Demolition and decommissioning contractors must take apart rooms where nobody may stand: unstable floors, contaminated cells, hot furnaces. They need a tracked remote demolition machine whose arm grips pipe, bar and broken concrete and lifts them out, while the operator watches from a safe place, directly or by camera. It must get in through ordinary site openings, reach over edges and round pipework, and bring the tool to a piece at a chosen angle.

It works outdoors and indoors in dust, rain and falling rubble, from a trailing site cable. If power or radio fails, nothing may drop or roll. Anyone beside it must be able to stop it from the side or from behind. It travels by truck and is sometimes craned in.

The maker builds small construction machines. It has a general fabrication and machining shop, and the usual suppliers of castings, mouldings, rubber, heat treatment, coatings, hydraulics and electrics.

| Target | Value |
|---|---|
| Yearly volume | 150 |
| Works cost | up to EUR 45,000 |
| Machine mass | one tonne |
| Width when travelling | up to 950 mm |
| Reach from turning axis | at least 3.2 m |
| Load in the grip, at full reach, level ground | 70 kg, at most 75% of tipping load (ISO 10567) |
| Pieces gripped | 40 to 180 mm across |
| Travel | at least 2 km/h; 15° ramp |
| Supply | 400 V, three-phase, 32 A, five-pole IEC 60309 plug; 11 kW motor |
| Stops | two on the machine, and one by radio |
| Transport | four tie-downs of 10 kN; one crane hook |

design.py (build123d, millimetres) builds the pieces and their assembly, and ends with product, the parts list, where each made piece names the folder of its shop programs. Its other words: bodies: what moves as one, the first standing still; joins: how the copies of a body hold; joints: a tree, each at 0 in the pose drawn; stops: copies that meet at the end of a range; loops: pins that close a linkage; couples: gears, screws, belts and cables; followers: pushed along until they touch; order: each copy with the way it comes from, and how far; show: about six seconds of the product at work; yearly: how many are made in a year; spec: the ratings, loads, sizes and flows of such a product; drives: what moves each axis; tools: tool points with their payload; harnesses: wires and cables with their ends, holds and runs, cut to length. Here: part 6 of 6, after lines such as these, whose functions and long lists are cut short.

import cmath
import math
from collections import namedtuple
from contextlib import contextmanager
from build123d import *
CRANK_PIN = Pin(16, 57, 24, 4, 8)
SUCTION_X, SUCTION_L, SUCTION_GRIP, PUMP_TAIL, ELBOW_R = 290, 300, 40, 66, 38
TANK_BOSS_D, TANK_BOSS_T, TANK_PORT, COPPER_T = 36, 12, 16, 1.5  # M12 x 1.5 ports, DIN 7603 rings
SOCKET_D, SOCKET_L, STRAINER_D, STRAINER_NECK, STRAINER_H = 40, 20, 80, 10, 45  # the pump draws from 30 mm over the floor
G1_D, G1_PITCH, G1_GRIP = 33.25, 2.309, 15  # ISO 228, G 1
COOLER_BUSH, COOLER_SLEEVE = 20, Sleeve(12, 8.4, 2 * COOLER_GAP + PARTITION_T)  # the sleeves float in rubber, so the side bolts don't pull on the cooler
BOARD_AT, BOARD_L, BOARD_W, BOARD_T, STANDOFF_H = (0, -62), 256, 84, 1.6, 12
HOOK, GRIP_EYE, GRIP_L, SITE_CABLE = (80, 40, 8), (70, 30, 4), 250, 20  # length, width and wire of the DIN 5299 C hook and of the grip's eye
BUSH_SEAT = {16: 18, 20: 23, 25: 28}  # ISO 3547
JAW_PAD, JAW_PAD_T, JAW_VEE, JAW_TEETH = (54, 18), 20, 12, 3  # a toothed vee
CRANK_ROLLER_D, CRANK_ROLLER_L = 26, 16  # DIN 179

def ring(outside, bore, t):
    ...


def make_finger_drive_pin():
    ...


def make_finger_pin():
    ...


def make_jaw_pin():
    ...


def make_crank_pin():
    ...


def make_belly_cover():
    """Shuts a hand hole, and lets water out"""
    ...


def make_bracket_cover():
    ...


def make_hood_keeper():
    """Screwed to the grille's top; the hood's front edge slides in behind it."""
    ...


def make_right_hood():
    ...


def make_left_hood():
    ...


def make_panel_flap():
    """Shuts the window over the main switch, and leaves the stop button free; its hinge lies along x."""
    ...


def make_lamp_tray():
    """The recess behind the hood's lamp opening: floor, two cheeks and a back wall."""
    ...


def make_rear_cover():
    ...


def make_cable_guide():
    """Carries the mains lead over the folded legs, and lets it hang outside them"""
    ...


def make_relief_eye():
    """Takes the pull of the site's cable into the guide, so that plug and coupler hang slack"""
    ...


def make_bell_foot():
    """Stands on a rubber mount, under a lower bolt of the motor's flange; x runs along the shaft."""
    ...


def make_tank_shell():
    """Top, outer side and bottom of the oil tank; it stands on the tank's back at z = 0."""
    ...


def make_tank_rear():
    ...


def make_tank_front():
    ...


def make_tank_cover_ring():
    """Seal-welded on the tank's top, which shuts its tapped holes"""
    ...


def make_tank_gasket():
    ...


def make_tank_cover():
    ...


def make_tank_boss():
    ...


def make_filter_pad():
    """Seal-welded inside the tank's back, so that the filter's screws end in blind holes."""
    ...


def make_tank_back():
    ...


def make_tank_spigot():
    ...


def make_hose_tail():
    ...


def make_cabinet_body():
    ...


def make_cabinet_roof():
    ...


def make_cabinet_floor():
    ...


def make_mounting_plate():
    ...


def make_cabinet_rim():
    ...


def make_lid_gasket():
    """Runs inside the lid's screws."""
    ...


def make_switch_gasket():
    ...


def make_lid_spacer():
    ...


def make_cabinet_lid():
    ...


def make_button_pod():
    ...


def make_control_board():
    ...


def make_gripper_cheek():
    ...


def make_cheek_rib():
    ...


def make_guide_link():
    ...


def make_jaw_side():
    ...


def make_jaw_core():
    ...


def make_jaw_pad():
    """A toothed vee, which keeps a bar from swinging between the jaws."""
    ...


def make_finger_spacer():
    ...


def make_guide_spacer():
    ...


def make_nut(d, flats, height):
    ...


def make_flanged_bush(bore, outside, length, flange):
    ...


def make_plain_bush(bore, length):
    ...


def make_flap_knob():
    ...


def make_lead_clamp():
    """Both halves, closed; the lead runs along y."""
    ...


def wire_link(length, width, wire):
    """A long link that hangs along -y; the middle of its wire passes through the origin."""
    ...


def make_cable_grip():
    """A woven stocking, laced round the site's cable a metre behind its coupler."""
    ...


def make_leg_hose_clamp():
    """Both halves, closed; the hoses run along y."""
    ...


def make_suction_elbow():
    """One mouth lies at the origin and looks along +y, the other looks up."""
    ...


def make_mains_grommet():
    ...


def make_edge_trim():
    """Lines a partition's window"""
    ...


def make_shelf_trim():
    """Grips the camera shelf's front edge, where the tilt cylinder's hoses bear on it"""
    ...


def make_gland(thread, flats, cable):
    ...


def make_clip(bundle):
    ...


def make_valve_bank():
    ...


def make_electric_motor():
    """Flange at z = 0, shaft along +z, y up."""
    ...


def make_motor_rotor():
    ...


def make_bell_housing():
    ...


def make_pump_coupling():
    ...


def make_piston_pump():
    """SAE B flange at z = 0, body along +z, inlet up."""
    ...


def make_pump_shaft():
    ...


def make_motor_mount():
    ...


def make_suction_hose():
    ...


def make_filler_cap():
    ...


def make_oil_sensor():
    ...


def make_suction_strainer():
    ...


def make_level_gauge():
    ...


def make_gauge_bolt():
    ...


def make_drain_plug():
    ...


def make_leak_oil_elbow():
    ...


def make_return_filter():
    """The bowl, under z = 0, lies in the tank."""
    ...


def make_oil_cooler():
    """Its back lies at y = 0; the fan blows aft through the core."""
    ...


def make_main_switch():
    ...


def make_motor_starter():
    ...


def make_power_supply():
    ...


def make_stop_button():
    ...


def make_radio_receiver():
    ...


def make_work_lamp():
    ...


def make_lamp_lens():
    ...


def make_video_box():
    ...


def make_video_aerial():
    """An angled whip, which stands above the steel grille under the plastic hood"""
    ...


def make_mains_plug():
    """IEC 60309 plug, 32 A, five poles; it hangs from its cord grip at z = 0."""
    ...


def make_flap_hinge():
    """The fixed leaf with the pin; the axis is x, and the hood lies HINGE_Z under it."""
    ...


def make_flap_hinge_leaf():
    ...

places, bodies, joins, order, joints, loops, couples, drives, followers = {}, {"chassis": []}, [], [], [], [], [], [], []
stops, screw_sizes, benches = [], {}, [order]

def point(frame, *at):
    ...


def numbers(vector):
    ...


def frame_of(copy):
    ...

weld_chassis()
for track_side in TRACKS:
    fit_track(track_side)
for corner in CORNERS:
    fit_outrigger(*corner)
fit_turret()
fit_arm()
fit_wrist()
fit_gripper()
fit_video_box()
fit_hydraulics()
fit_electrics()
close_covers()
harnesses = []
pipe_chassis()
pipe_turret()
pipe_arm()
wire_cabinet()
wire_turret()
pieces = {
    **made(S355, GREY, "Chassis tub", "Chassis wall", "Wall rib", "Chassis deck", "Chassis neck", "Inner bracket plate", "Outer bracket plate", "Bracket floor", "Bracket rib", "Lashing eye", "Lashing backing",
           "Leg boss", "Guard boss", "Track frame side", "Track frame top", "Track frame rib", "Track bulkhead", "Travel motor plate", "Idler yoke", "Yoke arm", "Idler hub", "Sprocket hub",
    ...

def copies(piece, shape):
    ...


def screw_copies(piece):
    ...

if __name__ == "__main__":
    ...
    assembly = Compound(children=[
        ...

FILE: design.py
        *copies("Crank roller", ring(CRANK_ROLLER_D, BUSH_SEAT[CRANK_PIN.d], CRANK_ROLLER_L)),  # Crank roller
        *copies("Crank roller bush", make_plain_bush(CRANK_PIN.d, CRANK_ROLLER_L - 1)),  # Crank roller bush
        *copies("Crank pin", make_crank_pin()),  # Crank pin
        *copies("Finger spacer", make_finger_spacer()),  # Finger spacer
        *copies("Finger guide link", make_guide_link()),  # Finger guide link
        *copies("Guide spacer", make_guide_spacer()),  # Guide spacer
        *copies("Jaw core", make_jaw_core()),  # Jaw core
        *copies("Jaw side", make_jaw_side()),  # Jaw side
        *copies("Jaw pad", make_jaw_pad()),  # Jaw pad
        *copies("Jaw pin", make_jaw_pin()),  # Jaw pin
        *copies("Gripper cheek", make_gripper_cheek()),  # Gripper cheek
        *copies("Cheek rib", make_cheek_rib()),  # Cheek rib
        *screw_copies("Cheek screw"),  # Cheek screw
        *copies("Finger drive pin", make_finger_drive_pin()),  # Finger drive pin
        *copies("Finger pin", make_finger_pin()),  # Finger pin
        *screw_copies("Bolt M10x35"),  # Bolt M10x35
        *copies("Video box", make_video_box()),  # Video box
        *copies("Video aerial", make_video_aerial()),  # Video aerial
        *copies("Motor mount", make_motor_mount()),  # Motor mount
        *copies("Electric motor", make_electric_motor()),  # Electric motor
        *copies("Motor rotor", make_motor_rotor()),  # Motor rotor
        *copies("Pump coupling", make_pump_coupling()),  # Pump coupling
        *screw_copies("Coupling set screw, thread lock"),  # Coupling set screw, thread lock
        *copies("Bell housing", make_bell_housing()),  # Bell housing
        *copies("Bell foot", make_bell_foot()),  # Bell foot
        *copies("Motor flange nut", make_nut(12, 18, 10.8)),  # Motor flange nut
        *copies("Piston pump", make_piston_pump()),  # Piston pump
        *copies("Pump shaft", make_pump_shaft()),  # Pump shaft
        *screw_copies("Cap screw M10x25"),  # Cap screw M10x25
        *screw_copies("Bolt M10x20, thread lock"),  # Bolt M10x20, thread lock
        *copies("Suction hose", make_suction_hose()),  # Suction hose
        *copies("Hose clamp", ring(43.6, 42, 9)),  # Hose clamp
        *copies("Tank shell", make_tank_shell()),  # Tank shell
        *copies("Tank front", make_tank_front()),  # Tank front
        *copies("Tank rear", make_tank_rear()),  # Tank rear
        *copies("Suction elbow", make_suction_elbow()),  # Suction elbow
        *copies("Hose tail", make_hose_tail()),  # Hose tail
        *copies("Tank spigot", make_tank_spigot()),  # Tank spigot
        *copies("Tank back", make_tank_back()),  # Tank back
        *copies("Filter pad", make_filter_pad()),  # Filter pad
        *copies("Tank boss", make_tank_boss()),  # Tank boss
        *copies("Suction socket", ring(SOCKET_D, G1_D, SOCKET_L)),  # Suction socket
        *copies("Suction strainer", make_suction_strainer()),  # Suction strainer
        *copies("Level gauge", make_level_gauge()),  # Level gauge
        *copies("Gauge bolt", make_gauge_bolt()),  # Gauge bolt
        *copies("Tank cover ring", make_tank_cover_ring()),  # Tank cover ring
        *copies("Tank gasket", make_tank_gasket()),  # Tank gasket
        *copies("Tank cover", make_tank_cover()),  # Tank cover
        *screw_copies("Bolt M6x16, thread lock"),  # Bolt M6x16, thread lock
        *copies("Copper ring", ring(15.5, 12.2, COPPER_T)),  # Copper ring
        *copies("Oil sensor", make_oil_sensor()),  # Oil sensor
        *copies("Drain plug", make_drain_plug()),  # Drain plug
        *copies("Leak oil elbow", make_leak_oil_elbow()),  # Leak oil elbow
        *screw_copies("Bolt M6x12"),  # Bolt M6x12
        *copies("Filler cap", make_filler_cap()),  # Filler cap
        *copies("Return filter", make_return_filter()),  # Return filter
        *copies("Oil cooler", make_oil_cooler()),  # Oil cooler
        *copies("Cooler bush", make_flanged_bush(COOLER_SLEEVE.outside - 0.3, COOLER_BUSH + 0.2, 13, 26)),  # Cooler bush
        *copies("Cooler sleeve", ring(*COOLER_SLEEVE)),  # Cooler sleeve
        *copies("Cooler washer", ring(24, 8.4, 2)),  # Cooler washer
        *screw_copies("Bolt M8x35, thread lock"),  # Bolt M8x35, thread lock
        *copies("Edge trim", make_edge_trim()),  # Edge trim
        *copies("Shelf trim", make_shelf_trim()),  # Shelf trim
        *copies("Valve bank", make_valve_bank()),  # Valve bank
        *copies("Cabinet body", make_cabinet_body()),  # Cabinet body

        *copies("Mounting plate", make_mounting_plate()),  # Mounting plate
        *copies("Cabinet roof", make_cabinet_roof()),  # Cabinet roof
        *copies("Cabinet floor", make_cabinet_floor()),  # Cabinet floor
        *copies("Cabinet rim", make_cabinet_rim()),  # Cabinet rim
        *copies("Board standoff", ring(4.2, 3, STANDOFF_H)),  # Board standoff
        *copies("Signal gland", make_gland(12, 16, 6.6)),  # Signal gland
        *copies("Mains gland", make_gland(25, 29, 15)),  # Mains gland
        *copies("Gland nut", make_nut(25, 30, 6)),  # Gland nut
        *copies("Motor gland", make_gland(25, 29, 11.6)),  # Motor gland
        *copies("Main switch", make_main_switch()),  # Main switch
        *screw_copies("Cap screw M4x10"),  # Cap screw M4x10
        *copies("Motor starter", make_motor_starter()),  # Motor starter
        *copies("Power supply", make_power_supply()),  # Power supply
        *copies("Control board", make_control_board()),  # Control board
        *screw_copies("Cap screw M3x8"),  # Cap screw M3x8
        *screw_copies("Cabinet screw"),  # Cabinet screw
        *copies("Mains grommet", make_mains_grommet()),  # Mains grommet
        *copies("Radio receiver", make_radio_receiver()),  # Radio receiver
        *copies("Lamp tray", make_lamp_tray()),  # Lamp tray
        *copies("Work lamp", make_work_lamp()),  # Work lamp
        *copies("Lamp lens", make_lamp_lens()),  # Lamp lens
        *screw_copies("Panel screw, thread lock"),  # Panel screw, thread lock
        *copies("Rear cover", make_rear_cover()),  # Rear cover
        *copies("Rear stop button", make_stop_button()),  # Rear stop button
        *copies("Cable guide", make_cable_guide()),  # Cable guide
        *screw_copies("Guide screw, thread lock"),  # Guide screw, thread lock
        *copies("Lead clamp", make_lead_clamp()),  # Lead clamp
        *screw_copies("Cap screw M6x40"),  # Cap screw M6x40
        *copies("Mains plug", make_mains_plug()),  # Mains plug
        *copies("Relief eye", make_relief_eye()),  # Relief eye
        *copies("Snap hook", wire_link(*HOOK)),  # Snap hook
        *copies("Cable grip", make_cable_grip()),  # Cable grip
        *copies("Leg hose clamp", make_leg_hose_clamp()),  # Leg hose clamp
        *screw_copies("Cap screw M6x45"),  # Cap screw M6x45
        *copies("Hose clip 6", make_clip(6)),  # Hose clip 6
        *copies("Hose clip 13", make_clip(13)),  # Hose clip 13
        *copies("Hose clip 15", make_clip(15)),  # Hose clip 15
        *copies("Cabinet lid", make_cabinet_lid()),  # Cabinet lid
        *copies("Lid spacer", make_lid_spacer()),  # Lid spacer
        *copies("Button pod", make_button_pod()),  # Button pod
        *copies("Lid gasket", make_lid_gasket()),  # Lid gasket
        *copies("Switch gasket", make_switch_gasket()),  # Switch gasket
        *copies("Stop button", make_stop_button()),  # Stop button
        *copies("Stop button nut", make_nut(22, 27, 6)),  # Stop button nut
        *copies("Right hood", make_right_hood()),  # Right hood
        *copies("Flap hinge", make_flap_hinge()),  # Flap hinge
        *copies("Flap hinge leaf", make_flap_hinge_leaf()),  # Flap hinge leaf
        *copies("Panel flap", make_panel_flap()),  # Panel flap
        *copies("Flap knob", make_flap_knob()),  # Flap knob
        *screw_copies("Flap screw"),  # Flap screw
        *screw_copies("Hinge screw"),  # Hinge screw
        *copies("Left hood", make_left_hood()),  # Left hood
        *copies("Hood keeper", make_hood_keeper()),  # Hood keeper
        *copies("Hood washer", ring(24, 8.4, 2)),  # Hood washer
        *screw_copies("Hood screw, nylon patch"),  # Hood screw, nylon patch
        *copies("Bracket cover", make_bracket_cover()),  # Bracket cover
        *copies("Belly cover", make_belly_cover()),  # Belly cover
        *screw_copies("Bolt M8x12, thread lock"),  # Bolt M8x12, thread lock
    ])

product = {
    "name": "Remote demolition robot, tracked, with hydraulic arm and gripper",
    "yearly": 150,
    "pieces": pieces,
    "bodies": bodies,
    "joins": joins,
    "joints": joints,
    "stops": stops,
    "loops": loops,
    "couples": couples,
    "followers": followers,
    "drives": drives,
    # At its full 3.61 m, without oil, it tips about the front feet's centres with 95 kg; ISO 10567 rates 75% of that.
    "tools": [{"on": "Jaw pad-1", "at": numbers(point(frame_of("Jaw pad-1"), 0, JAW_PAD[1] - JAW_VEE - 1.5, 0)), "payload_kg": 70}],
    "harnesses": harnesses,
    "order": order,
    "show": [
        {"move": {"slew": -30, "first section": -50, "second section": 45, "third section": 10, "tool tilt": -20, "grip": 10}, "seconds": 1.5},
        {"move": {"rotator": 90, "grip": -22}, "seconds": 1},
        {"move": {"slew": 40, "first section": -15, "second section": 40, "third section": 55, "tool tilt": -20, "rotator": 0}, "seconds": 1.5},
        {"move": {"slew": 0, "first section": 0, "second section": 0, "third section": 0, "tool tilt": 0, "grip": 0}, "seconds": 1.5},
        {"move": {"front right leg": 100, "front left leg": 100, "rear right leg": 100, "rear left leg": 100, "left track": 360, "right track": 360}, "seconds": 1.5},
    ],
    "spec": {"grams": 1030000, "volts": 400, "watts": 11000, "use": "outdoor",
             "flows": [{"of": "hydraulic oil", "bar": 0.03, "in": numbers(frame_of("Tank spigot-1").position), "out": numbers(point(frame_of("Suction hose-1"), 0, 0, SUCTION_L / 2)), "bore": 20}]},
}
